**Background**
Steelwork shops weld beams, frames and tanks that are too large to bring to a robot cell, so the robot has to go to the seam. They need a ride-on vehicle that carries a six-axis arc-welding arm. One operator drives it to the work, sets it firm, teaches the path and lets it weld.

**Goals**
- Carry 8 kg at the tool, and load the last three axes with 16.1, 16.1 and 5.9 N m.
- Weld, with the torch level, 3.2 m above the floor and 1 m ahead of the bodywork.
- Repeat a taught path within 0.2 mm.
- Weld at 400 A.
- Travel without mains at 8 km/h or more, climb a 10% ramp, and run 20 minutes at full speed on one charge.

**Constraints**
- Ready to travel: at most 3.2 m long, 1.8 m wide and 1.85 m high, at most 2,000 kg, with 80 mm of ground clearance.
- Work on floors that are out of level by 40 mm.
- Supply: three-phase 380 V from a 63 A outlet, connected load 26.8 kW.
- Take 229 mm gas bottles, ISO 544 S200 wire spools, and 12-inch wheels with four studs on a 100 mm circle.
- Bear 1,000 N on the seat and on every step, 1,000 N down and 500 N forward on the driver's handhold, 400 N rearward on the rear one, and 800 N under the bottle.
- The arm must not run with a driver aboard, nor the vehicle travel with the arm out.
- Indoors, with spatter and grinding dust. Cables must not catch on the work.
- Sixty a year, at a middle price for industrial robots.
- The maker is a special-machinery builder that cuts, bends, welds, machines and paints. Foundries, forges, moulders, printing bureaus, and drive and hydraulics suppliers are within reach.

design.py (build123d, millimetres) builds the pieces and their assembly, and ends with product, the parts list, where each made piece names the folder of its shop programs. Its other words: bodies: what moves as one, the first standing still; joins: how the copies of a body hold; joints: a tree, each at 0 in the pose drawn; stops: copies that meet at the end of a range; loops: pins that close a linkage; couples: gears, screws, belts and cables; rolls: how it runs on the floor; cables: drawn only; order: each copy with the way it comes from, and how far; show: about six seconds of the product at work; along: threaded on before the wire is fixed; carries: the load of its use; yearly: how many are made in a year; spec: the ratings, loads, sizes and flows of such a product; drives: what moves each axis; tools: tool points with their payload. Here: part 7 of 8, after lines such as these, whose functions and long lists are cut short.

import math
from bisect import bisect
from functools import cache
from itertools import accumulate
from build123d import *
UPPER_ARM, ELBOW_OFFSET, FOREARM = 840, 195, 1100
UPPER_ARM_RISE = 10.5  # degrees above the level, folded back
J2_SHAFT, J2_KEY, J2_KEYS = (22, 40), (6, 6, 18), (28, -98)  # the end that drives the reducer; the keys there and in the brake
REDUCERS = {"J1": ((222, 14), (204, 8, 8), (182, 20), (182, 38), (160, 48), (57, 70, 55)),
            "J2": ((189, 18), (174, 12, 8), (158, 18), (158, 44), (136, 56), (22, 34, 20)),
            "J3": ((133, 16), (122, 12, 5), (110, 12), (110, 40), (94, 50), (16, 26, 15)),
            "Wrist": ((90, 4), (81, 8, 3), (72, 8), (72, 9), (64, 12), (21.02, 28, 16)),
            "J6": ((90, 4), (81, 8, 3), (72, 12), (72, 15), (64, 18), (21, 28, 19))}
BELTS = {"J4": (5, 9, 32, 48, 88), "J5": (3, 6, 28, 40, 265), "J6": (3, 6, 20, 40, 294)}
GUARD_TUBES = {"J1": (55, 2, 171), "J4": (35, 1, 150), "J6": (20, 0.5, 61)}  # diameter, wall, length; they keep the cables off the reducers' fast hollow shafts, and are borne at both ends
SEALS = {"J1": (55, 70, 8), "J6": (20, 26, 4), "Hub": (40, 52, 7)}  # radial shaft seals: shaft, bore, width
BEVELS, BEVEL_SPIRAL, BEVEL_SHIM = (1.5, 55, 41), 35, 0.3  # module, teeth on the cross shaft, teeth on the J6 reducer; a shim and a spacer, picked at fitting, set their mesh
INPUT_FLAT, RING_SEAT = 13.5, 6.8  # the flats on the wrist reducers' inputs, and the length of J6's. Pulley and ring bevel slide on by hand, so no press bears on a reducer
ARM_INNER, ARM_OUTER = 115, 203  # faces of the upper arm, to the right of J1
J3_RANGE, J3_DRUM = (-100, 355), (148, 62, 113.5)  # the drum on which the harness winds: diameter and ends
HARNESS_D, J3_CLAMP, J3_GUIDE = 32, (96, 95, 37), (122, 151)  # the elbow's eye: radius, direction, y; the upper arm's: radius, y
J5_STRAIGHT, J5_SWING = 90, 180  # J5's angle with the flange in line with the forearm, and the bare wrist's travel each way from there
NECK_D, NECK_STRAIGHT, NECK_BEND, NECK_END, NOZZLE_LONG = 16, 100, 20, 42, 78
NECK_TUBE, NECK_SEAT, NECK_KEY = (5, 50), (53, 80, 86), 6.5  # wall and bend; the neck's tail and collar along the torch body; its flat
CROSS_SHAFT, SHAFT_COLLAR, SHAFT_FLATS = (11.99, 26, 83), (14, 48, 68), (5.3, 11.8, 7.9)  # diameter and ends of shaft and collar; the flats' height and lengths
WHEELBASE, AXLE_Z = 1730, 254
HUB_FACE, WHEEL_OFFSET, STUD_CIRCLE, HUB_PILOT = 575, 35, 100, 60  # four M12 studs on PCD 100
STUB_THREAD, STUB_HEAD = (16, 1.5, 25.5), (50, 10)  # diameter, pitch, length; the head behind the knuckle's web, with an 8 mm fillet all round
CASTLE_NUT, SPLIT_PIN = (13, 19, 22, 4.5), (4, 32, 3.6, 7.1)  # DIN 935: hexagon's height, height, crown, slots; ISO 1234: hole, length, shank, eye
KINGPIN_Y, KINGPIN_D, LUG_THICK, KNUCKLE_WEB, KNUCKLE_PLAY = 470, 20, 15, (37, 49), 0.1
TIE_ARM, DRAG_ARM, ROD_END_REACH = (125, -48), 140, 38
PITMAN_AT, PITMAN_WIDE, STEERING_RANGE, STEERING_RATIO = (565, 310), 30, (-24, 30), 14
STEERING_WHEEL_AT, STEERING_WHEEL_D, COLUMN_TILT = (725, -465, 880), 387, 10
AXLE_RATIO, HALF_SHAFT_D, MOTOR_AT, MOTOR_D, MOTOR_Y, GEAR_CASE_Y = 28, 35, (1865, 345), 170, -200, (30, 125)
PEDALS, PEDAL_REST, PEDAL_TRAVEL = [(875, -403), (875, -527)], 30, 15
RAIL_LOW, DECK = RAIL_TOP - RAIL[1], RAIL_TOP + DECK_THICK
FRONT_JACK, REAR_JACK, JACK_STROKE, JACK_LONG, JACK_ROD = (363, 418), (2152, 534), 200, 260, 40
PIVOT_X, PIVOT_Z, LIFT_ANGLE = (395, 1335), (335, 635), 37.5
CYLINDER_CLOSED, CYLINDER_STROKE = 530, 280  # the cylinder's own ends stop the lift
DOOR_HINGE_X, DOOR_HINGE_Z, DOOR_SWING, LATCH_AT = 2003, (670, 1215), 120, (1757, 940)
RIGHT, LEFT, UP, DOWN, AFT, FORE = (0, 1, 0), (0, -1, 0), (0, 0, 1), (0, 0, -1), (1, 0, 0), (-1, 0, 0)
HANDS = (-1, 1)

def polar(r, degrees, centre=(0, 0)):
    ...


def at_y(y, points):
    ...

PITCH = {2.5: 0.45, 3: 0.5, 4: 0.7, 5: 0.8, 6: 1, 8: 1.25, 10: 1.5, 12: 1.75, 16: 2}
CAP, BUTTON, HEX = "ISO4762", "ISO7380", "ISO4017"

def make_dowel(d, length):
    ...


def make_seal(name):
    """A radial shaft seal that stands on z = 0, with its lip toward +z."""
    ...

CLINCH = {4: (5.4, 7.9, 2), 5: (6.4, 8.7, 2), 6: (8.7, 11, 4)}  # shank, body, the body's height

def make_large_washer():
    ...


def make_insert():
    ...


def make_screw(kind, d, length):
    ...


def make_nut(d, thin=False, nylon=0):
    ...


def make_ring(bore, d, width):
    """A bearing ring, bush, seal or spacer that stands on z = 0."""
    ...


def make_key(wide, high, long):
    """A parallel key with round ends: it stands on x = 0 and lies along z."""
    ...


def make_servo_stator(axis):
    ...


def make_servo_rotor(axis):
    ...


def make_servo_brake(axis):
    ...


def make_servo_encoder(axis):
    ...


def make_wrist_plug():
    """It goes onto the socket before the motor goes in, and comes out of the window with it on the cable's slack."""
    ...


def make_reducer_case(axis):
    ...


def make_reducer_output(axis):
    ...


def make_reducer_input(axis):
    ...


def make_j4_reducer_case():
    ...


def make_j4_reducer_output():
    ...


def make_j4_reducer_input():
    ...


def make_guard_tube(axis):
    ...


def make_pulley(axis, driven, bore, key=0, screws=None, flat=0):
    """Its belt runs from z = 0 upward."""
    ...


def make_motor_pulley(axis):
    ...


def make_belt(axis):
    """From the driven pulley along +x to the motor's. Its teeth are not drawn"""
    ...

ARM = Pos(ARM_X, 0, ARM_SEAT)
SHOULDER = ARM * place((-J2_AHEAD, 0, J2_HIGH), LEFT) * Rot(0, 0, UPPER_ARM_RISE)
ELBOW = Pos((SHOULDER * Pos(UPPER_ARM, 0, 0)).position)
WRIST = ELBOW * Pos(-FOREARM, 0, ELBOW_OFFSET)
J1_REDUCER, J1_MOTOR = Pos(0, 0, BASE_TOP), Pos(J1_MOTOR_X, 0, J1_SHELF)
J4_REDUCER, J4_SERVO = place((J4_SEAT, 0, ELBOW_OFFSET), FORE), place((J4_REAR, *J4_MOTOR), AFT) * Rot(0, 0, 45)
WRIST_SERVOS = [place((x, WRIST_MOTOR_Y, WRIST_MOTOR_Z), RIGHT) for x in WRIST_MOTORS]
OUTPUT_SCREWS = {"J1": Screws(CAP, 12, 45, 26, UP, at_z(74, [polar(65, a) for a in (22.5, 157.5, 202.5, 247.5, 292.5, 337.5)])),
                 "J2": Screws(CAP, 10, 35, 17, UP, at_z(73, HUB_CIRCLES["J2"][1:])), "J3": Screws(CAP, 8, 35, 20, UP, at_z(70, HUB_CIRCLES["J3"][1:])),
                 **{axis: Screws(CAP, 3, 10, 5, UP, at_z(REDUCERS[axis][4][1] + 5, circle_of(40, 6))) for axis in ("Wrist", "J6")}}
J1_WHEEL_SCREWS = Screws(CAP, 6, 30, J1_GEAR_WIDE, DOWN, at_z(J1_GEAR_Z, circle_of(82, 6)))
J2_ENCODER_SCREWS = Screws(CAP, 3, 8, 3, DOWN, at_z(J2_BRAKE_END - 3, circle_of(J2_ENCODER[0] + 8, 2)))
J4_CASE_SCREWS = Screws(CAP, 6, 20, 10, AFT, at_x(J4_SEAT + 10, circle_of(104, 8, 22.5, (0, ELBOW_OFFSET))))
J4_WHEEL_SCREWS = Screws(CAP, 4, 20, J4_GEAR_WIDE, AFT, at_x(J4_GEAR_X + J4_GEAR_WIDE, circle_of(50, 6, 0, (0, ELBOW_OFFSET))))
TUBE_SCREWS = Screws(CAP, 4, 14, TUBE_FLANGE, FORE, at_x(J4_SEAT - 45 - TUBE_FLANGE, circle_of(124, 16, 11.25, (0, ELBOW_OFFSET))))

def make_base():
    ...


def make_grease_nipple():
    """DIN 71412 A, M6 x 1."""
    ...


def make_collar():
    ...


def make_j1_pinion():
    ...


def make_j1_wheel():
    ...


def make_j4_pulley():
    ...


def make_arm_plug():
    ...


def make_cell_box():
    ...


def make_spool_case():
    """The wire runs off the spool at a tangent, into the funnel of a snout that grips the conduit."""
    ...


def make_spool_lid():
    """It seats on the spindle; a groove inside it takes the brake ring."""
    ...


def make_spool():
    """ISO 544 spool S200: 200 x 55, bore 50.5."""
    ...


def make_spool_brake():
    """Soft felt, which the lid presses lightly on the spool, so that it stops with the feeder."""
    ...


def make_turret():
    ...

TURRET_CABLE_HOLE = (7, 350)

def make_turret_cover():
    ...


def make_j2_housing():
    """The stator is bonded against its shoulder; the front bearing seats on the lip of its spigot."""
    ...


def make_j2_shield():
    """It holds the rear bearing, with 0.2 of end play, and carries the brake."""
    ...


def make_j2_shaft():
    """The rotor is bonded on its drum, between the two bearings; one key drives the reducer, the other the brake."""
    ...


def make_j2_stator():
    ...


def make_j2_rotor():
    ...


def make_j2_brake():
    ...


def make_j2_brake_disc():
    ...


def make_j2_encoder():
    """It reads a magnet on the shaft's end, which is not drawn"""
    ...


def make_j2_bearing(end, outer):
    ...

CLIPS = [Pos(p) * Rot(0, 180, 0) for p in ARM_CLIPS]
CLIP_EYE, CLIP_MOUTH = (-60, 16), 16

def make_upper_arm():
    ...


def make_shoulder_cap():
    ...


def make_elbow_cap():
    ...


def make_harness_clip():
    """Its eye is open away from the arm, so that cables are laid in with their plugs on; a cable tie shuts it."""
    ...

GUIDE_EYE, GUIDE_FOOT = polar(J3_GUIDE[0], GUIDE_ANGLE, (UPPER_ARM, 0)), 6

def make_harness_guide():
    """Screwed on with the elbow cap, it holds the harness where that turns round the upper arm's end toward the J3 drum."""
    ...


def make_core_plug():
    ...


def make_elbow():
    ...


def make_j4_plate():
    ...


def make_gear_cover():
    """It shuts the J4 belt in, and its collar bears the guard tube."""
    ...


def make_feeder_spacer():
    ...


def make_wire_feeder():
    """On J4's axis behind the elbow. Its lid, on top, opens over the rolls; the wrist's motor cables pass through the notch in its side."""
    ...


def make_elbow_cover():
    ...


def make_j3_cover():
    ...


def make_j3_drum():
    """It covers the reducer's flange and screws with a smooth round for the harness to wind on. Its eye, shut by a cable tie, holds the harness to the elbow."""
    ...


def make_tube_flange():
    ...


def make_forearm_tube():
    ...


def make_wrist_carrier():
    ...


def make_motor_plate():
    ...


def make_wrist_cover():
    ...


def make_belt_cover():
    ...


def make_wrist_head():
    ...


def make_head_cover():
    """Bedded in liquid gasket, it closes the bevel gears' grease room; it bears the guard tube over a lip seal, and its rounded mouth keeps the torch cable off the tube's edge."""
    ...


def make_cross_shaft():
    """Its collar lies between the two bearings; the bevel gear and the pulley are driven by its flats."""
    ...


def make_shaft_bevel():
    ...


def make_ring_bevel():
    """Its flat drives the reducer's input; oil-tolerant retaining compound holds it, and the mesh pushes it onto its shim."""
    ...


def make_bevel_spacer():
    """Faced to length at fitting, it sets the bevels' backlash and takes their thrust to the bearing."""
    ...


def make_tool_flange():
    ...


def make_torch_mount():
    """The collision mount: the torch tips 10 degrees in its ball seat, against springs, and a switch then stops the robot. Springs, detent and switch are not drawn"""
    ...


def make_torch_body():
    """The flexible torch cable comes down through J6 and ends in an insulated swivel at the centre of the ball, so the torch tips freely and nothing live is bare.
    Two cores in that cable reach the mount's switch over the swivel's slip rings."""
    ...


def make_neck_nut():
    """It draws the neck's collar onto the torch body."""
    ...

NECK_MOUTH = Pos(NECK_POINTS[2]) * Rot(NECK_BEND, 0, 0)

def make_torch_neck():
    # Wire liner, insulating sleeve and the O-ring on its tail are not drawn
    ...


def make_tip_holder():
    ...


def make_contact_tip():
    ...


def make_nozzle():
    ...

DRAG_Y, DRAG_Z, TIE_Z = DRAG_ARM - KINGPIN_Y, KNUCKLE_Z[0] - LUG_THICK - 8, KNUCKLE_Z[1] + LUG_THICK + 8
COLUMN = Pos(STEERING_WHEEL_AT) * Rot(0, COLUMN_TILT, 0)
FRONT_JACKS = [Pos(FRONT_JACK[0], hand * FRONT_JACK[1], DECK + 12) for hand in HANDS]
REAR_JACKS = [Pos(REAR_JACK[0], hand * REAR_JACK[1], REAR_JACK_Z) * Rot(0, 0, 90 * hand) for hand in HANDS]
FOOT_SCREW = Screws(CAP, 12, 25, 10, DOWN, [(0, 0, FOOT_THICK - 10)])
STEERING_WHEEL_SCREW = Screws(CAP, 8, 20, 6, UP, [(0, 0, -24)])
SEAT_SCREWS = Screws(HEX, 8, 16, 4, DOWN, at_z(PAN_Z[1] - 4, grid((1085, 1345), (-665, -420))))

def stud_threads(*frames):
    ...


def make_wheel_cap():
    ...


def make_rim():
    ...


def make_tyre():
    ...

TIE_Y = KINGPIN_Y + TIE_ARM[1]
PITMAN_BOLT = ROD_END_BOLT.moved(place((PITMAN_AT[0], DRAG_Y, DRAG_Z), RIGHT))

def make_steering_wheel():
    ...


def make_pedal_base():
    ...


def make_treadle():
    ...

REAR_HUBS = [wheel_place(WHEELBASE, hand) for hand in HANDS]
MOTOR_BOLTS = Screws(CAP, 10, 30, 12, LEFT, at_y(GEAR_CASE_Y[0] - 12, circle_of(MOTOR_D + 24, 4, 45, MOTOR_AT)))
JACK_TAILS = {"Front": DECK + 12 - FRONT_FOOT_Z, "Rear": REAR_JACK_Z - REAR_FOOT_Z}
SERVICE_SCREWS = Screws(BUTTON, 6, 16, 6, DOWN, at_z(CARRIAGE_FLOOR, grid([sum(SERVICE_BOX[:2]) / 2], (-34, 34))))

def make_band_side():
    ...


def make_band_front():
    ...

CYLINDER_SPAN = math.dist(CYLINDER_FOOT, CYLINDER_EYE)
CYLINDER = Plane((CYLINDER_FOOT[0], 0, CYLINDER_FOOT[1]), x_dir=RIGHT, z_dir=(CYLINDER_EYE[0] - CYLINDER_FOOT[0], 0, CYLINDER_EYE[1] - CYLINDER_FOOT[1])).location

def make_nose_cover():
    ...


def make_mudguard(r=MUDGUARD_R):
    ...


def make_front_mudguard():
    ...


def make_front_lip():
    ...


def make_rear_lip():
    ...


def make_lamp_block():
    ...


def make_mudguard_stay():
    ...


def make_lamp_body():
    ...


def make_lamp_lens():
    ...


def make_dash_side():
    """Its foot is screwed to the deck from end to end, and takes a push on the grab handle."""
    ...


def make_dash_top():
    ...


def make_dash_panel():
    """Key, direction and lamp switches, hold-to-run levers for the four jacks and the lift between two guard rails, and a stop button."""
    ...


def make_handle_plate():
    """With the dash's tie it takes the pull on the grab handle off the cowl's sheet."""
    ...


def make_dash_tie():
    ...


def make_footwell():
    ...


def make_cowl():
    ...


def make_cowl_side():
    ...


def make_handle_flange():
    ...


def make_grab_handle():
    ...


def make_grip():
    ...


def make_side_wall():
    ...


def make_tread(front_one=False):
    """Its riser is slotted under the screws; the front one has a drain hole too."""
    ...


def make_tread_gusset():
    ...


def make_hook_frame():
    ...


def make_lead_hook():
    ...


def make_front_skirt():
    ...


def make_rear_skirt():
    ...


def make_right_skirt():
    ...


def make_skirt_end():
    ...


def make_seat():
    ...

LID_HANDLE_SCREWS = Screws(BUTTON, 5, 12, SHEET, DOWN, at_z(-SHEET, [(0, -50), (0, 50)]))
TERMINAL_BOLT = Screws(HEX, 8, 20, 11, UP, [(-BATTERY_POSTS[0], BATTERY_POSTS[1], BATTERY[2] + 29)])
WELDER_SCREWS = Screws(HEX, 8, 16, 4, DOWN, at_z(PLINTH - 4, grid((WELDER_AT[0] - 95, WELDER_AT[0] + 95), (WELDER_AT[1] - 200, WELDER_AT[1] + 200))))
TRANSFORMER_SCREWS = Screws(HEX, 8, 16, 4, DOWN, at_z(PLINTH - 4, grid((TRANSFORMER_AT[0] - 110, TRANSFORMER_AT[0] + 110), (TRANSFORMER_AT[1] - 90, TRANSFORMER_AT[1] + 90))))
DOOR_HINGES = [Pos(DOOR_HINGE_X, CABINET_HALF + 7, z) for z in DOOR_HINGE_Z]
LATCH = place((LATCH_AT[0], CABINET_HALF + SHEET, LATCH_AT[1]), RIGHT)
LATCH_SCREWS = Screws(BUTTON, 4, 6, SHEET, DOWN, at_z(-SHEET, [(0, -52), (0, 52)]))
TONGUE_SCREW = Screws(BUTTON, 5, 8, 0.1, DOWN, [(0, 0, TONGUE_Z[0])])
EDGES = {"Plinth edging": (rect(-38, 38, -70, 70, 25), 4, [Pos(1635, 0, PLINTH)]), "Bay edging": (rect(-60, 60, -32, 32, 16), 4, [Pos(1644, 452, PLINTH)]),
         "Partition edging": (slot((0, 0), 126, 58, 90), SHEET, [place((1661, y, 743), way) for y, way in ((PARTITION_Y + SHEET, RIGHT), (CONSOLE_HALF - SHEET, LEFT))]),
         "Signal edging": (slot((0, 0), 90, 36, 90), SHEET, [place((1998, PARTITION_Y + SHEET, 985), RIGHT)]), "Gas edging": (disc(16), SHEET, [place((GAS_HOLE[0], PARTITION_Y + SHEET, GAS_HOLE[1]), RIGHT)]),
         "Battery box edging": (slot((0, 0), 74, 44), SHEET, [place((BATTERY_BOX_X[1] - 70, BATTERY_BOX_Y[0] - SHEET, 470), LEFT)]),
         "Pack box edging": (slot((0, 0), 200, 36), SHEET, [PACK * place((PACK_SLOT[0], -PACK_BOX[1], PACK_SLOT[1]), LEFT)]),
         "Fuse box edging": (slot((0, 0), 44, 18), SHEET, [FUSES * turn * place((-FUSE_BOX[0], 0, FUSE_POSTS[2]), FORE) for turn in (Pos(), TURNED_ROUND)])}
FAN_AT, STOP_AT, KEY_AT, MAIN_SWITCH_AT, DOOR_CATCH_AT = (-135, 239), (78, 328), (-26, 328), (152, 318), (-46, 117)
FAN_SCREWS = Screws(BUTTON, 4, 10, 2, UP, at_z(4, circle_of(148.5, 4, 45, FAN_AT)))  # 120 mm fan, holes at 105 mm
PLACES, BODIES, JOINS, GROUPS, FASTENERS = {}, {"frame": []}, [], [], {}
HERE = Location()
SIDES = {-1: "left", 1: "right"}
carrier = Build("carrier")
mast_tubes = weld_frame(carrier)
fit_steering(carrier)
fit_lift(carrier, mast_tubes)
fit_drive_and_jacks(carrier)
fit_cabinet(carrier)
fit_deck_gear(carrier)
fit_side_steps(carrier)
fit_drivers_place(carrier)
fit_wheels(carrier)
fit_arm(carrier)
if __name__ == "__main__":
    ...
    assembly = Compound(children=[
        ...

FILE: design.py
        *[at * make_side_wall() for at in PLACES["Side wall"]],  # Side wall
        *[at * make_tread(True) for at in PLACES["Front tread"]],  # Front tread
        *[at * make_tread() for at in PLACES["Tread"]],  # Tread
        *[at * make_tread_gusset() for at in PLACES["Tread gusset"]],  # Tread gusset
        *[at * make_hook_frame() for at in PLACES["Hook frame"]],  # Hook frame
        *[at * make_lead_hook() for at in PLACES["Lead hook"]],  # Lead hook
        *[at * make_front_skirt() for at in PLACES["Front skirt"]],  # Front skirt
        *[at * make_skirt_end() for at in PLACES["Front skirt end"]],  # Front skirt end
        *[at * make_rear_skirt() for at in PLACES["Rear skirt"]],  # Rear skirt
        *[at * make_skirt_end() for at in PLACES["Rear skirt end"]],  # Rear skirt end
        *[at * make_right_skirt() for at in PLACES["Right skirt"]],  # Right skirt
        *[at * make_pedal_base() for at in PLACES["Drive pedal base"]],  # Drive pedal base
        *[at * make_treadle() for at in PLACES["Drive treadle"]],  # Drive treadle
        *[at * make_pedal_base() for at in PLACES["Brake pedal base"]],  # Brake pedal base
        *[at * make_treadle() for at in PLACES["Brake treadle"]],  # Brake treadle
        *[at * make_footwell() for at in PLACES["Footwell"]],  # Footwell
        *[at * make_dash_side() for at in PLACES["Dash side"]],  # Dash side
        *[at * make_handle_plate() for at in PLACES["Handle plate"]],  # Handle plate
        *[at * make_dash_tie() for at in PLACES["Dash tie"]],  # Dash tie
        *[at * make_dash_top() for at in PLACES["Dash top"]],  # Dash top
        *[at * make_dash_panel() for at in PLACES["Dash panel"]],  # Dash panel
        *[at * make_cowl() for at in PLACES["Cowl"]],  # Cowl
        *[at * make_cowl_side() for at in PLACES["Cowl side"]],  # Cowl side
        *[at * make_handle_flange() for at in PLACES["Handle flange"]],  # Handle flange
        *[at * make_grab_handle() for at in PLACES["Grab handle"]],  # Grab handle
        *[at * make_grip() for at in PLACES["Grip"]],  # Grip
        *[at * make_screw(BUTTON, 8, 20) for at in PLACES["Button screw M8x20"]],  # Button screw M8x20
        *[at * make_steering_wheel() for at in PLACES["Steering wheel"]],  # Steering wheel
        *[at * make_screw(CAP, 8, 20) for at in PLACES["Cap screw M8x20"]],  # Cap screw M8x20
        *[at * make_seat() for at in PLACES["Seat"]],  # Seat
        *[at * make_nose_cover() for at in PLACES["Nose cover"]],  # Nose cover
        *[at * make_front_mudguard() for at in PLACES["Front mudguard"]],  # Front mudguard
        *[at * make_front_lip() for at in PLACES["Front lip"]],  # Front lip
        *[at * make_lamp_block() for at in PLACES["Lamp block"]],  # Lamp block
        *[at * make_mudguard_stay() for at in PLACES["Mudguard stay"]],  # Mudguard stay
        *[at * make_screw(BUTTON, 8, 16) for at in PLACES["Button screw M8x16"]],  # Button screw M8x16
        *[at * make_lamp_body() for at in PLACES["Lamp body"]],  # Lamp body
        *[at * make_lamp_lens() for at in PLACES["Lamp lens"]],  # Lamp lens
        *[at * make_rim() for at in PLACES["Rim"]],  # Rim
        *[at * make_tyre() for at in PLACES["Tyre"]],  # Tyre
        *[at * make_nut(12) for at in PLACES["Wheel nut"]],  # Wheel nut
        *[at * make_wheel_cap() for at in PLACES["Wheel cap"]],  # Wheel cap
        *[at * make_mudguard() for at in PLACES["Mudguard"]],  # Mudguard
        *[at * make_rear_lip() for at in PLACES["Rear lip"]],  # Rear lip
        *[at * make_base() for at in PLACES["Base"]],  # Base
        *[at * make_seal("J1") for at in PLACES["J1 seal"]],  # J1 seal
        *[at * make_reducer_case("J1") for at in PLACES["J1 reducer case"]],  # J1 reducer case
        *[at * make_reducer_output("J1") for at in PLACES["J1 reducer output"]],  # J1 reducer output
        *[at * make_reducer_input("J1") for at in PLACES["J1 reducer input"]],  # J1 reducer input
        *[at * make_j1_wheel() for at in PLACES["J1 wheel"]],  # J1 wheel
        *[at * make_screw(CAP, 6, 30) for at in PLACES["Cap screw M6x30"]],  # Cap screw M6x30
        *[at * make_screw(CAP, 8, 30) for at in PLACES["Cap screw M8x30"]],  # Cap screw M8x30
        *[at * make_servo_stator("J1") for at in PLACES["J1 stator"]],  # J1 stator
        *[at * make_servo_rotor("J1") for at in PLACES["J1 rotor"]],  # J1 rotor
        *[at * make_servo_brake("J1") for at in PLACES["J1 brake"]],  # J1 brake
        *[at * make_servo_encoder("J1") for at in PLACES["J1 encoder"]],  # J1 encoder
        *[at * make_j1_pinion() for at in PLACES["J1 pinion"]],  # J1 pinion
        *[at * make_collar() for at in PLACES["Collar"]],  # Collar
        *[at * make_arm_plug() for at in PLACES["Arm plug"]],  # Arm plug
        *[at * make_cell_box() for at in PLACES["Cell box"]],  # Cell box
        *[at * make_grease_nipple() for at in PLACES["Grease nipple"]],  # Grease nipple
        *[at * make_screw(CAP, 4, 12) for at in PLACES["Cap screw M4x12"]],  # Cap screw M4x12
        *[at * make_guard_tube("J1") for at in PLACES["J1 guard tube"]],  # J1 guard tube
        *[at * make_dowel(8, 20) for at in PLACES["Dowel 8x20"]],  # Dowel 8x20
        *[at * make_turret() for at in PLACES["Turret"]],  # Turret
        *[at * make_screw(CAP, 12, 45) for at in PLACES["Cap screw M12x45"]],  # Cap screw M12x45
        *[at * make_j2_stator() for at in PLACES["J2 stator"]],  # J2 stator
        *[at * make_j2_rotor() for at in PLACES["J2 rotor"]],  # J2 rotor
        *[at * make_j2_brake() for at in PLACES["J2 brake"]],  # J2 brake
        *[at * make_j2_encoder() for at in PLACES["J2 encoder"]],  # J2 encoder
        *[at * make_j2_brake_disc() for at in PLACES["J2 brake disc"]],  # J2 brake disc
        *[at * make_j2_housing() for at in PLACES["J2 housing"]],  # J2 housing
        *[at * make_j2_shield() for at in PLACES["J2 shield"]],  # J2 shield
        *[at * make_j2_shaft() for at in PLACES["J2 shaft"]],  # J2 shaft
        *[at * make_key(*J2_KEY) for at in PLACES["J2 key"]],  # J2 key
        *[at * make_j2_bearing("front", True) for at in PLACES["J2 front bearing outer"]],  # J2 front bearing outer
        *[at * make_j2_bearing("front", False) for at in PLACES["J2 front bearing inner"]],  # J2 front bearing inner
        *[at * make_j2_bearing("rear", True) for at in PLACES["J2 rear bearing outer"]],  # J2 rear bearing outer
        *[at * make_j2_bearing("rear", False) for at in PLACES["J2 rear bearing inner"]],  # J2 rear bearing inner
        *[at * make_screw(CAP, 5, 50) for at in PLACES["Cap screw M5x50"]],  # Cap screw M5x50
        *[at * make_reducer_case("J2") for at in PLACES["J2 reducer case"]],  # J2 reducer case
        *[at * make_reducer_output("J2") for at in PLACES["J2 reducer output"]],  # J2 reducer output
        *[at * make_reducer_input("J2") for at in PLACES["J2 reducer input"]],  # J2 reducer input
        *[at * make_turret_cover() for at in PLACES["Turret cover"]],  # Turret cover
        *[at * make_insert() for at in PLACES["Insert"]],  # Insert
        *[at * make_upper_arm() for at in PLACES["Upper arm"]],  # Upper arm
        *[at * make_screw(CAP, 10, 35) for at in PLACES["Cap screw M10x35"]],  # Cap screw M10x35
        *[at * make_core_plug() for at in PLACES["Core plug"]],  # Core plug
        *[at * make_elbow() for at in PLACES["Elbow"]],  # Elbow
        *[at * make_j4_reducer_case() for at in PLACES["J4 reducer case"]],  # J4 reducer case
        *[at * make_j4_reducer_output() for at in PLACES["J4 reducer output"]],  # J4 reducer output
        *[at * make_j4_reducer_input() for at in PLACES["J4 reducer input"]],  # J4 reducer input
        *[at * make_screw(CAP, 6, 20) for at in PLACES["Cap screw M6x20"]],  # Cap screw M6x20
        *[at * make_guard_tube("J4") for at in PLACES["J4 guard tube"]],  # J4 guard tube
        *[at * make_j4_plate() for at in PLACES["J4 plate"]],  # J4 plate
        *[at * make_servo_stator("J4") for at in PLACES["J4 stator"]],  # J4 stator
        *[at * make_servo_rotor("J4") for at in PLACES["J4 rotor"]],  # J4 rotor
        *[at * make_servo_brake("J4") for at in PLACES["J4 brake"]],  # J4 brake
        *[at * make_servo_encoder("J4") for at in PLACES["J4 encoder"]],  # J4 encoder
        *[at * make_screw(BUTTON, 5, 25) for at in PLACES["Button screw M5x25"]],  # Button screw M5x25
        *[at * make_nut(5) for at in PLACES["Nut M5"]],  # Nut M5
        *[at * make_motor_pulley("J4") for at in PLACES["J4 motor pulley"]],  # J4 motor pulley
        *[at * make_screw(CAP, 6, 16) for at in PLACES["Cap screw M6x16"]],  # Cap screw M6x16
        *[at * make_j4_pulley() for at in PLACES["J4 pulley"]],  # J4 pulley
        *[at * make_screw(CAP, 4, 20) for at in PLACES["Cap screw M4x20"]],  # Cap screw M4x20
        *[at * make_belt("J4") for at in PLACES["J4 belt"]],  # J4 belt
        *[at * make_gear_cover() for at in PLACES["Gear cover"]],  # Gear cover
        *[at * make_elbow_cover() for at in PLACES["Elbow cover"]],  # Elbow cover
        *[at * make_servo_stator("J3") for at in PLACES["J3 stator"]],  # J3 stator
        *[at * make_servo_rotor("J3") for at in PLACES["J3 rotor"]],  # J3 rotor
        *[at * make_servo_brake("J3") for at in PLACES["J3 brake"]],  # J3 brake
        *[at * make_servo_encoder("J3") for at in PLACES["J3 encoder"]],  # J3 encoder
        *[at * make_reducer_case("J3") for at in PLACES["J3 reducer case"]],  # J3 reducer case
        *[at * make_reducer_output("J3") for at in PLACES["J3 reducer output"]],  # J3 reducer output
        *[at * make_reducer_input("J3") for at in PLACES["J3 reducer input"]],  # J3 reducer input
        *[at * make_screw(CAP, 5, 25) for at in PLACES["Cap screw M5x25"]],  # Cap screw M5x25
        *[at * make_j3_cover() for at in PLACES["J3 cover"]],  # J3 cover
        *[at * make_feeder_spacer() for at in PLACES["Feeder spacer"]],  # Feeder spacer
        *[at * make_wire_feeder() for at in PLACES["Wire feeder"]],  # Wire feeder
        *[at * make_tube_flange() for at in PLACES["Tube flange"]],  # Tube flange
        *[at * make_forearm_tube() for at in PLACES["Forearm tube"]],  # Forearm tube
        *[at * make_screw(CAP, 4, 14) for at in PLACES["Cap screw M4x14"]],  # Cap screw M4x14
        *[at * make_wrist_carrier() for at in PLACES["Wrist carrier"]],  # Wrist carrier
        *[at * make_reducer_case("Wrist") for at in PLACES["Wrist reducer case"]],  # Wrist reducer case
        *[at * make_reducer_output("Wrist") for at in PLACES["Wrist reducer output"]],  # Wrist reducer output
        *[at * make_reducer_input("Wrist") for at in PLACES["Wrist reducer input"]],  # Wrist reducer input
        *[at * make_reducer_case("J6") for at in PLACES["J6 reducer case"]],  # J6 reducer case
        *[at * make_reducer_output("J6") for at in PLACES["J6 reducer output"]],  # J6 reducer output
        *[at * make_reducer_input("J6") for at in PLACES["J6 reducer input"]],  # J6 reducer input
        *[at * make_screw(CAP, 3, 10) for at in PLACES["Cap screw M3x10"]],  # Cap screw M3x10
        *[at * make_wrist_head() for at in PLACES["Wrist head"]],  # Wrist head
        *[at * make_ring_bevel() for at in PLACES["Ring bevel"]],  # Ring bevel
        *[at * make_ring(21, 27, BEVEL_SHIM) for at in PLACES["Bevel shim"]],  # Bevel shim
        *[at * make_bevel_spacer() for at in PLACES["Bevel spacer"]],  # Bevel spacer
        *[at * make_ring(15, 21, 5) for at in PLACES["Shaft bearing outer"]],  # Shaft bearing outer
        *[at * make_ring(12, 14.9, 5) for at in PLACES["Shaft bearing inner"]],  # Shaft bearing inner
        *[at * make_shaft_bevel() for at in PLACES["Shaft bevel"]],  # Shaft bevel
        *[at * make_cross_shaft() for at in PLACES["Cross shaft"]],  # Cross shaft
        *[at * make_head_cover() for at in PLACES["Head cover"]],  # Head cover
        *[at * make_screw(CAP, 3, 20) for at in PLACES["Cap screw M3x20"]],  # Cap screw M3x20
        *[at * make_seal("J6") for at in PLACES["J6 seal"]],  # J6 seal
        *[at * make_motor_plate() for at in PLACES["Motor plate"]],  # Motor plate
        *[at * make_servo_stator("Wrist") for at in PLACES["Wrist stator"]],  # Wrist stator
        *[at * make_servo_rotor("Wrist") for at in PLACES["Wrist rotor"]],  # Wrist rotor
        *[at * make_servo_brake("Wrist") for at in PLACES["Wrist brake"]],  # Wrist brake
        *[at * make_servo_encoder("Wrist") for at in PLACES["Wrist encoder"]],  # Wrist encoder
        *[at * make_wrist_plug() for at in PLACES["Wrist plug"]],  # Wrist plug
        *[at * make_screw(CAP, 3, 8) for at in PLACES["Cap screw M3x8"]],  # Cap screw M3x8
        *[at * make_motor_pulley("J5") for at in PLACES["J5 motor pulley"]],  # J5 motor pulley
        *[at * make_pulley("J5", True, REDUCERS["Wrist"][5][1], flat=INPUT_FLAT) for at in PLACES["J5 pulley"]],  # J5 pulley
        *[at * make_belt("J5") for at in PLACES["J5 belt"]],  # J5 belt
        *[at * make_motor_pulley("J6") for at in PLACES["J6 motor pulley"]],  # J6 motor pulley
        *[at * make_pulley("J6", True, CROSS_SHAFT[0], flat=SHAFT_FLATS[0]) for at in PLACES["J6 pulley"]],  # J6 pulley
        *[at * make_belt("J6") for at in PLACES["J6 belt"]],  # J6 belt
        *[at * make_wrist_cover() for at in PLACES["Wrist cover"]],  # Wrist cover
        *[at * make_belt_cover() for at in PLACES["Belt cover"]],  # Belt cover
        *[at * make_screw(CAP, 4, 16) for at in PLACES["Cap screw M4x16"]],  # Cap screw M4x16
        *[at * make_tool_flange() for at in PLACES["Tool flange"]],  # Tool flange
        *[at * make_guard_tube("J6") for at in PLACES["J6 guard tube"]],  # J6 guard tube
        *[at * make_dowel(4, 10) for at in PLACES["Dowel 4x10"]],  # Dowel 4x10
        *[at * make_torch_mount() for at in PLACES["Torch mount"]],  # Torch mount

        *[at * make_torch_body() for at in PLACES["Torch body"]],  # Torch body
        *[at * make_torch_neck() for at in PLACES["Torch neck"]],  # Torch neck
        *[at * make_neck_nut() for at in PLACES["Neck nut"]],  # Neck nut
        *[at * make_tip_holder() for at in PLACES["Tip holder"]],  # Tip holder
        *[at * make_contact_tip() for at in PLACES["Contact tip"]],  # Contact tip
        *[at * make_nozzle() for at in PLACES["Nozzle"]],  # Nozzle
        *[at * make_screw(CAP, 4, 60) for at in PLACES["Cap screw M4x60"]],  # Cap screw M4x60
        *[at * make_screw(CAP, 8, 35) for at in PLACES["Cap screw M8x35"]],  # Cap screw M8x35
        *[at * make_shoulder_cap() for at in PLACES["Shoulder cap"]],  # Shoulder cap
        *[at * make_elbow_cap() for at in PLACES["Elbow cap"]],  # Elbow cap
        *[at * make_harness_clip() for at in PLACES["Harness clip"]],  # Harness clip
        *[at * make_harness_guide() for at in PLACES["Harness guide"]],  # Harness guide
        *[at * make_screw(BUTTON, 4, 16) for at in PLACES["Button screw M4x16"]],  # Button screw M4x16
        *[at * make_j3_drum() for at in PLACES["J3 drum"]],  # J3 drum
        *[at * make_large_washer() for at in PLACES["Large washer"]],  # Large washer
        *[at * make_screw(CAP, 16, 50) for at in PLACES["Cap screw M16x50"]],  # Cap screw M16x50
        *[at * make_spool_case() for at in PLACES["Spool case"]],  # Spool case
        *[at * make_screw(BUTTON, 6, 20) for at in PLACES["Button screw M6x20"]],  # Button screw M6x20
        *[at * make_spool() for at in PLACES["Spool"]],  # Spool
        *[at * make_spool_brake() for at in PLACES["Spool brake"]],  # Spool brake
        *[at * make_spool_lid() for at in PLACES["Spool lid"]],  # Spool lid
        *[at * make_screw(CAP, 5, 12) for at in PLACES["Cap screw M5x12"]],  # Cap screw M5x12
        *[at * make_band_front() for at in PLACES["Band front"]],  # Band front
        *[at * make_band_side() for at in PLACES["Band side"]],  # Band side
    ])

# ================================================================ Product
YELLOW, GREY, PALE, DARK, BLACK, RED = "#f7cf14 paint", "#9b9b9b paint", "#d2d0ce paint", "#3a3a3a paint", "#1e1e1e paint", "#e02828 paint"
S355, DC01, C45, ALU, A356 = "structural steel S355", "steel DC01", "steel C45", "aluminium 6061-T6", "aluminium A356"


def spot(frame, *point):
    return [round(v, 3) for v in (frame * Pos(*point)).position]


def made(material, finish, *names, folder=None):
    return {name: {"folder": folder or name.lower().replace(" ", "_"), "material": material, "finish": finish} for name in names}


def bought(title, *parts):
    """The parts of one unit: name, material, finish, grams and, if it has any, threads."""
    return {name: {"bought": title, "material": material, "finish": finish, "grams": grams, **({"threads": sum(threads, [])} if threads else {})} for name, material, finish, grams, *threads in parts}


def servo_parts(axis, title, grams, *more):
    return bought(f"AC servo motor {title} with oil seal, 24 V brake and absolute encoder", (f"{axis} stator", "steel", BLACK, 0.56 * grams), (f"{axis} rotor", "steel", "ground steel", 0.24 * grams),
                  (f"{axis} brake", "steel", BLACK, 0.16 * grams), (f"{axis} encoder", "PBT-GF30", "#c0281e plastic", 0.04 * grams), *more)


def reducer_parts(axis, title, grams, *threads):
    return bought(title, *((f"{axis} reducer {name}", "steel", "blackened steel", share, *[s.threads() for s in screws]) for name, share, screws in zip(("case", "output", "input"), grams, threads)))


def belt_parts(axis, motor, driven, grams):
    """A belt and its two pulleys, each given by its bore and its grams."""
    pitch, wide, *teeth, belt = BELTS[axis]
    parts = bought(f"timing belt HTD {belt * pitch}-{pitch}M-{wide}", (f"{axis} belt", "rubber", "black rubber", grams))
    for name, count, (bore, mass) in zip(("motor pulley", "pulley"), teeth, (motor, driven)):
        parts |= bought(f"timing pulley HTD {pitch}M, {count} teeth, {bore}", (f"{axis} {name}", "aluminium", "aluminium", mass))
    return parts


male = lambda d, a, b: [{"male": True, "d": d, "pitch": PITCH[d], "from": a, "to": b}]
fine = lambda male, d, z0, z1: [{"male": male, "d": d, "pitch": 1, "from": (0, 0, z0), "to": (0, 0, z1)}]
barrel = lambda male, at: [{"male": male, "d": 22, "pitch": 1.5, "from": (*at, 0), "to": (*at, -26 if male else -30)}]
PIECES = {
    **made(S355, GREY, "Rail", "Cross member", "Front beam", "Rear beam", "Shelf bearer", "Deck", "Skirt lug", "Jack rib", "Kingpin lug", "Nose side", "Nose gusset", "Nose lid", "Tube cap", "Jack pad", "Step arm", "Axle pad",
           "Rear support", "Cabinet post", "Cylinder foot lug", "Mast cheek", "Mast web", "Pivot tube", "Seat post", "Seat beam", "Seat pan",
           "Spine", "Spine rib", "Cylinder eye lug", "Carriage floor", "Carriage side", "Carriage front", "Lead hook"),
    **made(S355, YELLOW, "Cabinet bearer", "Bearer cap", "Mudguard stay", "Lamp block", "Side wall", "Front tread", "Tread", "Tread gusset", "Handle flange", "Grab handle", "Rest post", "Rest foot", "Foot heel", "Foot toe", "Foot lug", "Hoop",
           "Post flange", "Saddle", "Saddle horn", "Plinth", "Shelf", "Hood tray", "Rear step", "Handle plate", "Dash tie"),
    **made(S355, BLACK, "Lower link", "Pedestal plate", "Knuckle web", "Track arm", "Drag arm", "Knuckle foot", "Tie rod", "Drag link"),
    **made("mild steel S235", GREY, "Left hanger", "Right hanger"), **made("alloy steel 42CrMo4", BLACK, "Stub axle"), **made("stainless steel 304", "stainless steel", *(f"{axis} guard tube" for axis in GUARD_TUBES)),
    **made(S355, GREY, "Rest plate", "Jack foot"), **made(S355, DARK, "Pivot flange"), **made(S355, RED, "Pivot cap", "Lift prop"), **made(S355, "zinc steel", "Pin washer", "Plinth shim"),
    **made("alloy steel 42CrMo4", "ground steel", "Pivot pin", "Cylinder pin", "Kingpin", "Cross shaft"), **made(C45, "steel", "Bevel spacer", "J2 shaft"), **made(ALU, "aluminium", "J2 housing", "J2 shield"),
    **made(DC01, YELLOW, "Nose cover", "Mudguard", "Front mudguard", "Front lip", "Rear lip", "Spine cover", "Band side", "Band front", "Dash side", "Dash top", "Footwell", "Cowl", "Cowl side", "Front skirt", "Right skirt",
           "Battery box", "Battery box back", "Battery box floor", "Battery lid", "Fuse box wall", "Fuse box lid", "Rest guard", "Partition", "Cabinet front", "Door frame", "Door",
           "Back wall", "Rear panel", "Fan duct", "Rear hood", "Left wall", "Stand side", "Stand front", "Hood rail", "Hood"),
    **made(DC01, GREY, "Rear skirt", "Hook frame", "Bulkhead", "Top frame", "Pendant pocket"), **made(DC01, PALE, "Pack box wall", "Pack box lid"), **made(DC01, "zinc steel", "Battery bar", "Latch tongue"),
    **made(DC01, YELLOW, "Front skirt end", folder="skirt_end"), **made(DC01, GREY, "Rear skirt end", folder="skirt_end"),
    **made("FR4", "green", "Data board"),
    **made("cast iron", BLACK, "Base"), **made("ductile iron", YELLOW, "Turret"), **made(A356, YELLOW, "Upper arm", "Elbow", "Wrist carrier"),
    **made(ALU, YELLOW, "Tube flange", "Forearm tube", "J4 plate"), **made(ALU, BLACK, "Collar", "Wrist head"), **made(ALU, "aluminium", "Tool flange", "Motor plate", "Feeder spacer"),
    **made("aluminium 5052-H32", YELLOW, "Shoulder cap", "Elbow cap", "Core plug"),
    **made("PA12", YELLOW, "Turret cover", "Gear cover", "Elbow cover", "J3 cover", "Wrist cover", "Belt cover", "Harness clip", "Harness guide", "J3 drum"), **made("PA12", DARK, "Head cover"), **made("PA12", BLACK, "Spool case", "Spool lid"),
    **made(C45, "blackened steel", "J1 pinion", "J1 wheel"),
    **servo_parts("J1", "1.5 kW, 4.8 N m, 5,000 rpm at most, 100 mm", 6200), **servo_parts("J3", "1 kW, 3.2 N m, 5,000 rpm at most, 80 mm", 4000),
    **bought("frameless servo motor 115 x 50, bore 72, wound for 310 V, 2.5 kW, 8 N m, 5,000 rpm at most, with leads and keyed plug", ("J2 stator", "steel", "blackened steel", 1750), ("J2 rotor", "steel", "ground steel", 680)),
    **bought("spring-applied brake 8 N m, 24 V, bore 19, 103 x 43", ("J2 brake", "steel", "zinc steel", 1350, J2_ENCODER_SCREWS.threads()), ("J2 brake disc", "aluminium", "aluminium", 130)),
    **bought("absolute multi-turn kit encoder 58 x 8, 5 V", ("J2 encoder", "PBT-GF30", "#c0281e plastic", 35)),
    **{f"J2 {end} bearing {ring}": {"bought": f"BEARING {number}"} for end, number in (("front", 6005), ("rear", 6004)) for ring in ("outer", "inner")},
    **servo_parts("J4", "400 W, 1.3 N m, 6,000 rpm at most, 60 mm", 1600), **servo_parts("Wrist", "150 W, 0.48 N m, 6,000 rpm at most, 40 mm, with angled plug,", 700, ("Wrist plug", "PBT-GF30", "black plastic", 6)),
    **reducer_parts("J1", "sealed hollow cycloidal reducer, size 50C, 32.54:1, tilting moment 1,764 N m running and 3,528 N m in a stop", (4300, 7400, 2900), [], [OUTPUT_SCREWS["J1"]], [J1_WHEEL_SCREWS.seen_from(J1_REDUCER)]),
    **reducer_parts("J2", "sealed cycloidal reducer, size 80N, flange 189, 129:1, 784 N m rated and 1,960 N m peak", (2300, 4100, 900), [], [OUTPUT_SCREWS["J2"]], []),
    **reducer_parts("J3", "sealed cycloidal reducer, size 25N, flange 133, 126:1", (1400, 2400, 400), [], [OUTPUT_SCREWS["J3"]], []),
    **reducer_parts("J4", "sealed hollow strain wave reducer, size 32, 50:1, with crossed roller bearing", (1400, 1250, 1250), *([s.seen_from(J4_REDUCER)] for s in (J4_CASE_SCREWS, TUBE_SCREWS, J4_WHEEL_SCREWS))),
    **reducer_parts("Wrist", "sealed hollow strain wave reducer, size 20, flat series, 50:1, 17 N m rated and 39 N m peak, with crossed roller bearing", (200, 250, 100), [], [OUTPUT_SCREWS["Wrist"]], []),
    **reducer_parts("J6", "sealed hollow strain wave reducer, size 20, 30:1, 15 N m rated and 27 N m peak, with crossed roller bearing", (320, 370, 140), [], [OUTPUT_SCREWS["J6"]], []),
    **belt_parts("J4", ("bore 14 with keyway", 55), ("bore 40 with six holes", 100), 18), **belt_parts("J5", ("bore 8 with keyway", 10), ("D bore 28", 12), 12), **belt_parts("J6", ("bore 8 with keyway", 6), ("D bore 12", 21), 13),
    **{name: part for axis, (shaft, bore, wide) in SEALS.items() for name, part in bought(f"radial shaft seal {shaft} x {bore} x {wide}", (f"{axis} seal", "rubber NBR", "black rubber", round(shaft * wide / 18))).items()},
    **bought("grease nipple DIN 71412 A, M6", ("Grease nipple", "steel", "zinc steel", 2, male(6, (0, 0, -5.5), (0, 0, 0)))), **bought("shim ring DIN 988, 50 x 62 x 0.5", ("Pivot shim", "steel", "steel", 4)),
    **bought("parallel key DIN 6885 A, 14 x 9 x 20", ("Pivot key", "steel", "steel", 17)), **bought("parallel key DIN 6885 A, 6 x 6 x 18", ("J2 key", "steel", "steel", 5)),
    **bought(f"spiral bevel gear, module 1.5, {BEVELS[1]} teeth, hardened and ground, D bore 12", ("Shaft bevel", "steel", "ground steel", 155)),
    **bought(f"spiral bevel gear, module 1.5, {BEVELS[2]} teeth, hardened and ground, D bore 28", ("Ring bevel", "steel", "ground steel", 135)), **bought("shim ring 21 x 27 x 0.3", ("Bevel shim", "steel", "steel", 0.5)),
    **{f"Shaft bearing {ring}": {"bought": "BEARING 6801"} for ring in ("outer", "inner")},
    **bought("heavy-duty connector, 46 poles, with hood", ("Arm plug", "aluminium", BLACK, 320)), **bought("encoder battery case with four AA cells, 6 V", ("Cell box", "ABS", BLACK, 160)),
    **bought("welding wire 1.2 mm on an S200 spool, 5 kg", ("Spool", "steel", "copper", 5300)), **bought("soft felt ring 51 x 68 x 8", ("Spool brake", "felt", "#555555 plastic", 2)),
    **bought("gas-cooled robot torch 500 A for a hollow wrist, with cable swivel, sprung collision mount and its 24 V switch", ("Torch mount", "aluminium", BLACK, 850), ("Torch body", "brass", "#1e1e1e plastic", 520, fine(True, 30, NECK_SEAT[1], NECK_SEAT[0] - 1))),
    **bought(f"keyed quick-change torch neck 500 A, {NECK_BEND} degrees, with clamp nut", ("Torch neck", "copper", "chrome", 300, [{**t, "from": spot(NECK_MOUTH, 0, 0, 0), "to": spot(NECK_MOUTH, 0, 0, -12)} for t in fine(False, 12, 0, 0)]),
             ("Neck nut", "PA6-GF30", "#1e1e1e plastic", 70, fine(False, 30, NECK_SEAT[0], NECK_SEAT[2]))),
    **bought("MIG tip holder with gas diffuser, M8 x 1 to M12 x 1", ("Tip holder", "brass", "brass", 20, fine(False, 8, 20, 10), fine(True, 12, -10, 0), fine(True, 14, 6, 0))),
    **bought("MIG contact tip 500 A, M8 x 1, 40 long, for 1.2 mm wire", ("Contact tip", "copper", "copper", 21, fine(True, 8, 12, 20))), **bought("MIG gas nozzle, conical, 16 mm, insulated, M14 x 1", ("Nozzle", "copper", "blackened steel", 110, fine(False, 14, 0, 6))),
    **bought("four-roll robot wire feeder 24 V 80 W with gas valve, in an insulating case with a hinged lid", ("Wire feeder", "PA6-GF30", "#f7cf14 plastic", 2600)),
    **bought("connection box with 500 A welding socket, gas coupling and 12-pole socket", ("Service box", "PA6", "#202020 plastic", 650, SERVICE_SCREWS.threads())),
    **bought("flanged sintered bush 50 x 60 x 50, flange 70 x 5", ("Pivot bush", "sintered bronze", "bronze", 320)), **bought("flanged sintered bush 20 x 26 x 15, flange 32 x 3", ("Kingpin bush", "sintered bronze", "bronze", 27)),
    **bought("shim ring DIN 988, 20 x 28 x 2", ("Kingpin shim", "steel", "steel", 5)),
    **bought(f"hydraulic cylinder 63/35 x {CYLINDER_STROKE}, eye ends for 30 mm pins, 180 bar, with load-holding valve and 24 V stroke sensor", ("Cylinder barrel", "steel", BLACK, 7186), ("Cylinder rod", "steel", "chrome", 4934)),
    **bought("hydraulic jack cylinder 63/40 x 200, front flange, 160 bar, with check valve and 24 V end switch", ("Front jack barrel", "steel", GREY, 4600), ("Front jack rod", "steel", "chrome", 3400, FOOT_SCREW.moved(Pos(0, 0, -JACK_TAILS["Front"])).threads())),
    **bought("hydraulic jack cylinder 63/40 x 200, side mount, 160 bar, with check valve and 24 V end switch", ("Rear jack barrel", "steel", BLACK, 6000), ("Rear jack rod", "steel", "chrome", 3000, FOOT_SCREW.moved(Pos(0, 0, -JACK_TAILS["Rear"])).threads())),
    **bought("hydraulic power pack 48 V 2.2 kW, 160 bar, 8 l tank, five solenoid valves, four pressure switches and a sensor box", ("Power pack", "steel", DARK, 34000)),
    **bought("drive axle with differential gearbox 28:1 and drum brakes, 1,800 kg", ("Axle case", "steel", BLACK, 46000, MOTOR_BOLTS.threads()), ("Half shafts", "steel", BLACK, 26500, stud_threads(*REAR_HUBS)), ("Axle input", "steel", "ground steel", 3500)),
    **bought("AC traction motor 48 V 4 kW with parking brake and speed sensor", ("Traction stator", "steel", DARK, 22000), ("Traction rotor", "steel", "ground steel", 9000)),
    **bought("wheel 145/70 R12 with an 8-ply tyre on a steel rim, 4 x 100, 900 kg at 10 km/h", ("Rim", "steel", "#141414 paint", 5200), ("Tyre", "rubber", "#383838 rubber", 6200)),
    **bought("trailer hub 4 x M12 on 100, for two 30205 bearings", ("Front hub", "cast iron", BLACK, 2100, stud_threads(HERE))), **bought("hub cap 52 mm", ("Wheel cap", "steel", "chrome", 70)),
    **bought("wheel bearing with taper rollers, bore 25, outside 52", ("Bearing cup", "bearing steel 100Cr6", "ground steel", 50), ("Bearing cone", "bearing steel 100Cr6", "ground steel", 100)),
    **bought("steering ball joint with M12 stud and 12 mm eye", ("Rod end", "steel", "zinc steel", 59, male(12, (54, 0, 0), (21, 0, 0))), ("Rod end ball", "bearing steel 100Cr6", "chrome", 26)),
    **bought("worm steering gearbox 14:1 with column and pitman arm", ("Steering box", "cast iron", DARK, 8500), ("Steering shaft", "steel", "ground steel", 1400, STEERING_WHEEL_SCREW.threads()), ("Pitman arm", "steel", BLACK, 2200, PITMAN_BOLT.threads())),
    **bought("steering wheel 387 mm, three spokes", ("Steering wheel", "PP", "#2c2c2c plastic", 1500)), **bought("handle grip for 22 mm bar, with guard", ("Grip", "PVC", "#a8a8a8 plastic", 90)),
    **bought("accelerator pedal with Hall sensor and return spring, 5 V", ("Drive pedal base", "aluminium", BLACK, 700), ("Drive treadle", "aluminium", DARK, 260)),
    **bought("brake pedal with master cylinder and return spring", ("Brake pedal base", "aluminium", BLACK, 900), ("Brake treadle", "aluminium", DARK, 260)),
    **bought("operator's seat with headrest and 24 V seat switch, vinyl on a steel shell", ("Seat", "steel", "#303030 plastic", 14000, SEAT_SCREWS.threads())),
    **bought("LED work lamp 48 V 24 W", ("Lamp body", "aluminium", DARK, 520), ("Lamp lens", "PC", "#eeeeee plastic", 60)),
    **bought("junction box 220 x 150 x 32, grey", ("Left junction box", "aluminium", GREY, 700)), **bought("junction box 220 x 150 x 32, black", ("Right junction box", "aluminium", BLACK, 700)),
    **bought("sealed lead traction battery 12 V 86 Ah", ("Battery", "ABS", "#303030 plastic", 26000, TERMINAL_BOLT.threads())), **bought("self-adhesive foam pad 110 x 44 x 30", ("Battery pad", "foam", "black rubber", 15)),
    **bought("self-adhesive foam washer 5.5 x 14 x 2", ("Lid washer", "foam", "black rubber", 0.1)),
    **bought("battery isolator 48 V 250 A", ("Isolator", "PA6", "#202020 plastic", 280)),
    **bought("battery terminal fuse 58 V 300 A", ("Terminal fuse", "PA6", "#c0281e plastic", 30)), **bought("fuse holder 48 V with 200 A fuse", ("Main fuse", "PA6", "#202020 plastic", 400)), **bought("bow handle 100 mm, M5", ("Lid handle", "steel", "chrome", 100, LID_HANDLE_SCREWS.threads())),
    **bought("traction controller 48 V 350 A with main contactor and outputs for pump, valves and lamps", ("Traction controller", "aluminium", DARK, 3000)), **bought("battery charger 220 V to 48 V 20 A", ("Charger", "aluminium", "aluminium", 2800)),
    **bought("DC converter 48 V to 24 V 10 A", ("Converter", "aluminium", "aluminium", 500)), **bought("breaker set 380 V 63 A with mains relay and the welder's contactor, 24 V coil", ("Switchgear", "PA6", "#dcdcdc plastic", 2600)),
    **bought("two-channel safety controller 24 V with 16 inputs and four relay outputs", ("Safety controller", "PA6", "#f7cf14 plastic", 480)), **bought("fuse block 58 V with 30 A and 10 A fuses", ("Branch fuses", "PA6", "#202020 plastic", 140)),
    **bought("isolated transducer for arc current and voltage, 24 V, 0 to 10 V out", ("Arc sensor", "PA6", "#2a2a2a plastic", 180)),
    "Roof plug": {"bought": "blind rubber grommet for a 25 mm hole in 2 mm sheet", "material": "rubber", "finish": "#f7cf14 rubber", "grams": 1.6, "flexible": True},
    **bought("split cable entry plate 112 x 112, IP54, with gasket and slit inserts for cables of 4 to 22 mm", ("Shelf cable entry", "PA6", "black plastic", 190)),
    **bought("inverter MIG welding source 380 V 500 A with robot interface, rear sockets, guarded fans and thermal cut-out", ("Welder", "steel", DARK, 58000, WELDER_SCREWS.threads())),
    **bought("three-phase transformer 380 V to 220 V 7.5 kVA in an IP23 case, with 16 A and 10 A fuses on its outputs", ("Transformer", "steel", DARK, 68000, TRANSFORMER_SCREWS.threads())), **bought("CEE inlet 380 V 63 A, five poles", ("Mains inlet", "PA6", "#c0281e plastic", 650)),
    **bought("six-axis robot controller 220 V 3 kVA with servo amplifier, stop board and weld interface", ("Controller", "steel", PALE, 39000, FAN_SCREWS.threads(), *(barrel(False, p) for p in (STOP_AT, KEY_AT, DOOR_CATCH_AT))),
             ("Controller panel", "ABS", "#303030 plastic", 200)), **bought("cabinet lock 22 mm", ("Door catch", "ABS", "#484848 plastic", 35, barrel(True, DOOR_CATCH_AT))),
    **bought("emergency stop button 22 mm, two channels, 24 V, with yellow ring", ("Stop button", "PC", "#e02828 plastic", 60, barrel(True, STOP_AT)), ("Stop ring", "ABS", "#f7cf14 plastic", 5)),
    **bought("key switch 22 mm, 24 V", ("Mode switch", "PC", "#e02828 plastic", 50, barrel(True, KEY_AT))),
    **bought("fan 120 mm, 24 V 6 W, with finger guard", ("Fan", "PBT-GF30", "#1e1e1e plastic", 130), ("Fan guard", "steel", "chrome", 40)),
    **bought("welding socket 70 to 95 mm2, 500 A", ("Work socket", "brass", "#202020 plastic", 190)), **bought("panel gas coupling 7.2 mm, self-closing", ("Gas inlet", "brass", "brass", 170)),
    **bought("teach pendant 24 V with stop button and enabling switch", ("Pendant", "ABS", "#303030 plastic", 1100)),
    **bought("driver's switch panel 48 V with key, guarded hold-to-run levers and two-channel stop button", ("Dash panel", "ABS", "#202020 plastic", 420)),
    **bought("twin cable clamp for 22 and 24 mm, split", ("Loom clamp", "PP", "#202020 plastic", 55)), **bought("crimp ring terminal M6, 10 mm2", ("Earth lug", "copper", "zinc steel", 4)),
    **{name: {"bought": f"rubber edge trim for {t} mm sheet, cut to length", "material": "rubber", "finish": "black rubber", "grams": round(0.03 * outline.outer_wire().length), "flexible": True} for name, (outline, t, _) in EDGES.items()},
    **bought("door hinge 50 mm with 120 degree stop", ("Post leaf", "zinc", "chrome", 45), ("Door leaf", "zinc", "chrome", 35)), **bought("flap hinge 54 x 46", ("Hood hinge", "zinc", GREY, 60)),
    **bought("quarter-turn cabinet latch with bar handle, detent and key lock", ("Latch case", "zinc", "chrome", 150, LATCH_SCREWS.threads()), ("Latch handle", "zinc", GREY, 90, TONGUE_SCREW.threads())),
    **bought("strap for a 229 mm gas bottle, 60 mm wide, rubber-faced", ("Bottle strap", "PA6", "#2a2a2a plastic", 220)), **bought("weld-on knob 28 mm", ("Horn knob", "mild steel S235", YELLOW, 75)),
    **bought("large washer ISO7093 M6, 18 x 1.6", ("Large washer", "steel", "zinc steel", 2.8)), **{f"Clinch nut M{d}": {"bought": f"CLINCH M{d}"} for d in CLINCH},
    **bought("castle nut DIN 935 M16 x 1.5", ("Hub nut", "steel", "zinc steel", 39, [{"male": False, "d": STUB_THREAD[0], "pitch": STUB_THREAD[1], "from": (0, 0, 0), "to": (0, 0, CASTLE_NUT[0])}])),
    "Split pin": {"bought": "opened split pin ISO1234 4 x 32, in 22 mm pin, zinc-plated steel", "material": "mild steel", "finish": "zinc steel", "grams": 3.1, "set": True},
    "Hub washer": {"bought": "ISO7089 M16"}, "Lock nut M6": {"bought": "ISO7040 M6"}, "Battery rod": {"bought": "ROD M6x250"}, "Earth stud": {"bought": "STUD M6x12"},
    "Lock nut": {"bought": "ISO4035 M12"}, "Nut M10": {"bought": "ISO4032 M10"}, "Nut M5": {"bought": "ISO4032 M5"}, "Standoff": {"bought": "STANDOFF M3x8"}, "Insert": {"bought": "INSERT M5x8"},
    "Wheel nut": {"bought": "ISO4032 M12", "finish": "chrome"},
    **FASTENERS}  # screws that have no lock nut are set with thread locker


def hinge(moves, on, at, axis, name=None, **words):
    return {"name": name or moves, "type": "hinge", "on": on, "moves": moves, "at": list(at), "axis": list(axis), **words}


def pivot(k, level):
    return PIVOT_X[k], 0, PIVOT_Z[level]


JACKS = {f"{SIDES[hand]} {end.lower()} jack": (end, k, at) for end, places in (("Front", FRONT_JACKS), ("Rear", REAR_JACKS)) for k, (hand, at) in enumerate(zip(HANDS, places), 1)}
J1_AT, J2_AXIS_AT, J3_AT, J4_AT, WRIST_AT = spot(ARM, 0, 0, 0), spot(SHOULDER, 0, 0, 0), spot(ELBOW, 0, 0, 0), spot(ELBOW, 0, 0, ELBOW_OFFSET), spot(WRIST, 0, 0, 0)
JOINTS = [
    # The rear wheels turn as one here, though the axle has a differential; the spool, which turns, and the hood, which swings up once its screw is out, have no joint
    hinge("rear wheels", "frame", (WHEELBASE, 0, AXLE_Z), LEFT), hinge("traction rotor", "frame", (MOTOR_AT[0], 0, MOTOR_AT[1]), LEFT),
    hinge("pitman arm", "frame", (PITMAN_AT[0], DRAG_Y, PITMAN_AT[1]), RIGHT, "steering", range=list(STEERING_RANGE)), hinge("steering wheel", "frame", STEERING_WHEEL_AT, Plane(COLUMN).z_dir),
    *(hinge(f"{SIDES[hand]} knuckle", "frame", (0, hand * KINGPIN_Y, AXLE_Z), UP) for hand in HANDS),
    *(hinge(f"{SIDES[hand]} front wheel", f"{SIDES[hand]} knuckle", (0, hand * HUB_FACE, AXLE_Z), LEFT) for hand in HANDS),
    hinge("tie rod", "left knuckle", (TIE_ARM[0], -TIE_Y, TIE_Z), UP),
    {"name": "drag link", "type": "ball", "on": "left knuckle", "moves": "drag link", "at": [0, DRAG_Y, DRAG_Z], "axis": list(AFT)},
    *(hinge(f"{name} pedal", "frame", (x, y, DECK + 24), LEFT, range=[0, PEDAL_TRAVEL], holds_by="hand") for name, (x, y) in zip(("drive", "brake"), PEDALS)),  # a foot presses them against their own springs
    *({"name": name, "type": "slide", "on": "frame", "moves": name, "at": spot(at, 0, 0, 0), "axis": list(DOWN), "range": [0, JACK_STROKE]} for name, (_, _, at) in JACKS.items()),
    hinge("latch", "door", spot(LATCH, 0, 0, 0), RIGHT, range=[0, 90], holds_by=["Latch case-1", "Latch handle-1"]),
    hinge("door", "frame", spot(DOOR_HINGES[0], 0, 0, 0), DOWN, range=[0, DOOR_SWING], after={"latch": 90}),
    hinge("spine", "frame", pivot(1, 1), RIGHT, "lift", range=[0, LIFT_ANGLE]), hinge("lower links", "frame", pivot(1, 0), RIGHT), hinge("carriage", "spine", pivot(0, 1), RIGHT),
    hinge("cylinder", "frame", spot(CYLINDER, 0, 0, 0), RIGHT),
    {"name": "cylinder rod", "type": "slide", "on": "cylinder", "moves": "cylinder rod", "at": spot(CYLINDER, 0, 0, CYLINDER_SPAN), "axis": list(Plane(CYLINDER).z_dir)},
    hinge("turret", "carriage", J1_AT, UP, "J1", range=[-170, 170]), hinge("J1 input", "carriage", J1_AT, UP), hinge("J1 rotor", "carriage", spot(ARM * J1_MOTOR, 0, 0, 0), UP),
    hinge("upper arm", "turret", J2_AXIS_AT, LEFT, "J2", range=[-UPPER_ARM_RISE, 235 - UPPER_ARM_RISE]), hinge("J2 rotor", "turret", J2_AXIS_AT, LEFT),
    hinge("elbow", "upper arm", J3_AT, RIGHT, "J3", range=list(J3_RANGE)), hinge("J3 rotor", "elbow", J3_AT, RIGHT),
    hinge("forearm", "elbow", J4_AT, FORE, "J4", range=[-190, 190]), hinge("J4 input", "elbow", J4_AT, FORE), hinge("J4 rotor", "elbow", spot(ELBOW * J4_SERVO, 0, 0, 0), FORE),
    # The ranges are the bare arm's. The torch would meet the forearm before J5's ends, so the controller holds J5 to the tool's limits while it is fitted
    hinge("wrist head", "forearm", WRIST_AT, RIGHT, "J5", range=[J5_STRAIGHT - J5_SWING, J5_STRAIGHT + J5_SWING]), hinge("J5 input", "forearm", WRIST_AT, RIGHT),
    *(hinge(f"{axis} rotor", "forearm", spot(WRIST * at, 0, 0, 0), RIGHT) for axis, at in zip(("J5", "J6"), WRIST_SERVOS)),
    hinge("torch", "wrist head", WRIST_AT, DOWN, "J6", range=[-450, 450]), hinge("J6 input", "wrist head", WRIST_AT, DOWN), hinge("cross shaft", "wrist head", WRIST_AT, RIGHT)]


def geared(follows, drive, ratio, follower, driver, **words):
    return {"follows": follows, "drive": drive, "ratio": ratio, "between": [follower, driver], **words}


def reduced(follows, axis, ratio, unit):
    return geared(follows, axis, ratio, f"{unit} reducer input-1", f"{unit} reducer output-1", unit=True)


def belted(axis, drive):
    return {"follows": f"{axis} rotor", "drive": drive, "between": [f"{axis} motor pulley-1", f"{axis} pulley-1"], "belt": f"{axis} belt-1"}


def drive(joint, stator, rotor, rated, peak, speed, **words):
    return {"joint": joint, "by": [stator, rotor], "rated": rated, "peak": peak, "speed": speed, "brake": True, **words}


def corners_of(*runs):
    """A cable's corners as (body, point); a run is a body, the frame that its points are given in, and the points."""
    return [(body, (frame * Pos(p)).position) for body, frame, *points in runs for p in points]


def beside(stations, u, v, radius=None):
    """The corners of a cable that lies in a bundle, u and v off its middle at the upright start. Its bends have the centres of the bundle's."""
    ways = [(b - a).normalized() for (_, a), (_, b) in zip(stations, stations[1:])]
    off, out = Vector(u, v, 0), []
    for (body, p), a, b in zip(stations, [ways[0], *ways], [*ways, ways[-1]]):
        lean, inward = off.dot(b) / (1 + a.dot(b)), b - a * a.dot(b)
        out.append((body, p + off - a * lean, radius and radius - off.dot(inward) / max(inward.length, 1e-6)))
        off -= (a + b) * lean
    return out


def cable(d, stations, finish="black rubber", radius=None):
    """Straight runs between the corners, and bends of the corner's own radius, the radius given, or 3.5 diameters."""
    ways = [(b[1] - a[1]).normalized() for a, b in zip(stations, stations[1:])]
    through = []
    for (body, p, *own), a, b in zip(stations, [ways[0], *ways], [*ways, ways[-1]]):
        back = (own and own[0] or radius or 3.5 * d) * math.tan(math.radians(a.get_angle(b)) / 2)
        through += [[body, [round(v, 1) for v in q], [round(v, 3) for v in way]] for q, way in ([(p - a * back, a), (p + b * back, b)] if back > 2 else [(p, b)])]
    return {"d": d, "finish": finish, "through": through}


def fixed(d, *points, finish="black rubber", radius=None):
    return cable(d, corners_of(("frame", HERE, *points)), finish, radius)


# The bundle of the arm, 32 across: up the hollow of J1, a loop on the shoulder, through the clips, and through the guide at the upper arm's end into the gap beside the elbow.
# From the guide to the drum's eye it is 390 long in that gap, 15 more than it needs at either end of J3's range. It winds on the drum one way or the other, and is nearly tight
# at both ends of that range; at mid range it stands out as a bow beyond the arm's end. Its braided sleeve is not drawn
CLIP_EYES = [tuple((at * Pos(0, *CLIP_EYE)).position) for at in CLIPS]

BUNDLE_AT, BUNDLE_BEND, J3_GAP, J3_BOW = (TURRET_CABLE_HOLE[0], -5), 52, ARM_INNER - HARNESS_D / 2 - 1, ((172, -2), (178, 32), (166, 66))
BUNDLE = corners_of(("carriage", ARM, (*BUNDLE_AT, 160), (*BUNDLE_AT, 200)), ("turret", ARM, (*BUNDLE_AT, TURRET_CABLE_HOLE[1]), (BUNDLE_AT[0], 105, TURRET_CABLE_HOLE[1]), (-140, 222, 326)),
                    ("upper arm", SHOULDER, (-30, 58, -218), (100, *CLIP_EYES[0][1:]), (260, *CLIP_EYES[0][1:]), (450, -140, -206), (660, *CLIP_EYES[1][1:]), (UPPER_ARM + 10, *CLIP_EYES[1][1:]), (*GUIDE_EYE, CLIP_EYES[1][2]), (*GUIDE_EYE, -J3_GAP)),
                    ("elbow", ELBOW, *at_y(J3_GAP, [polar(*p) for p in (*J3_BOW, J3_CLAMP[:2])]), *at_y(J3_CLAMP[2] - 7, [polar(*J3_CLAMP[:2])])))
# A lane is a cable's diameter and its place in the bundle
LANES = {"weld": (15, 0, -8.5), "gas": (8, 0.6, 3.2), "feeder": (7, 9.3, 6.7), "J3": (11, -9.6, 0.6), "J4": (9, 10, -1.5), "J5": (8, -5.5, 9.5), "J6": (8, 3, 11.3)}
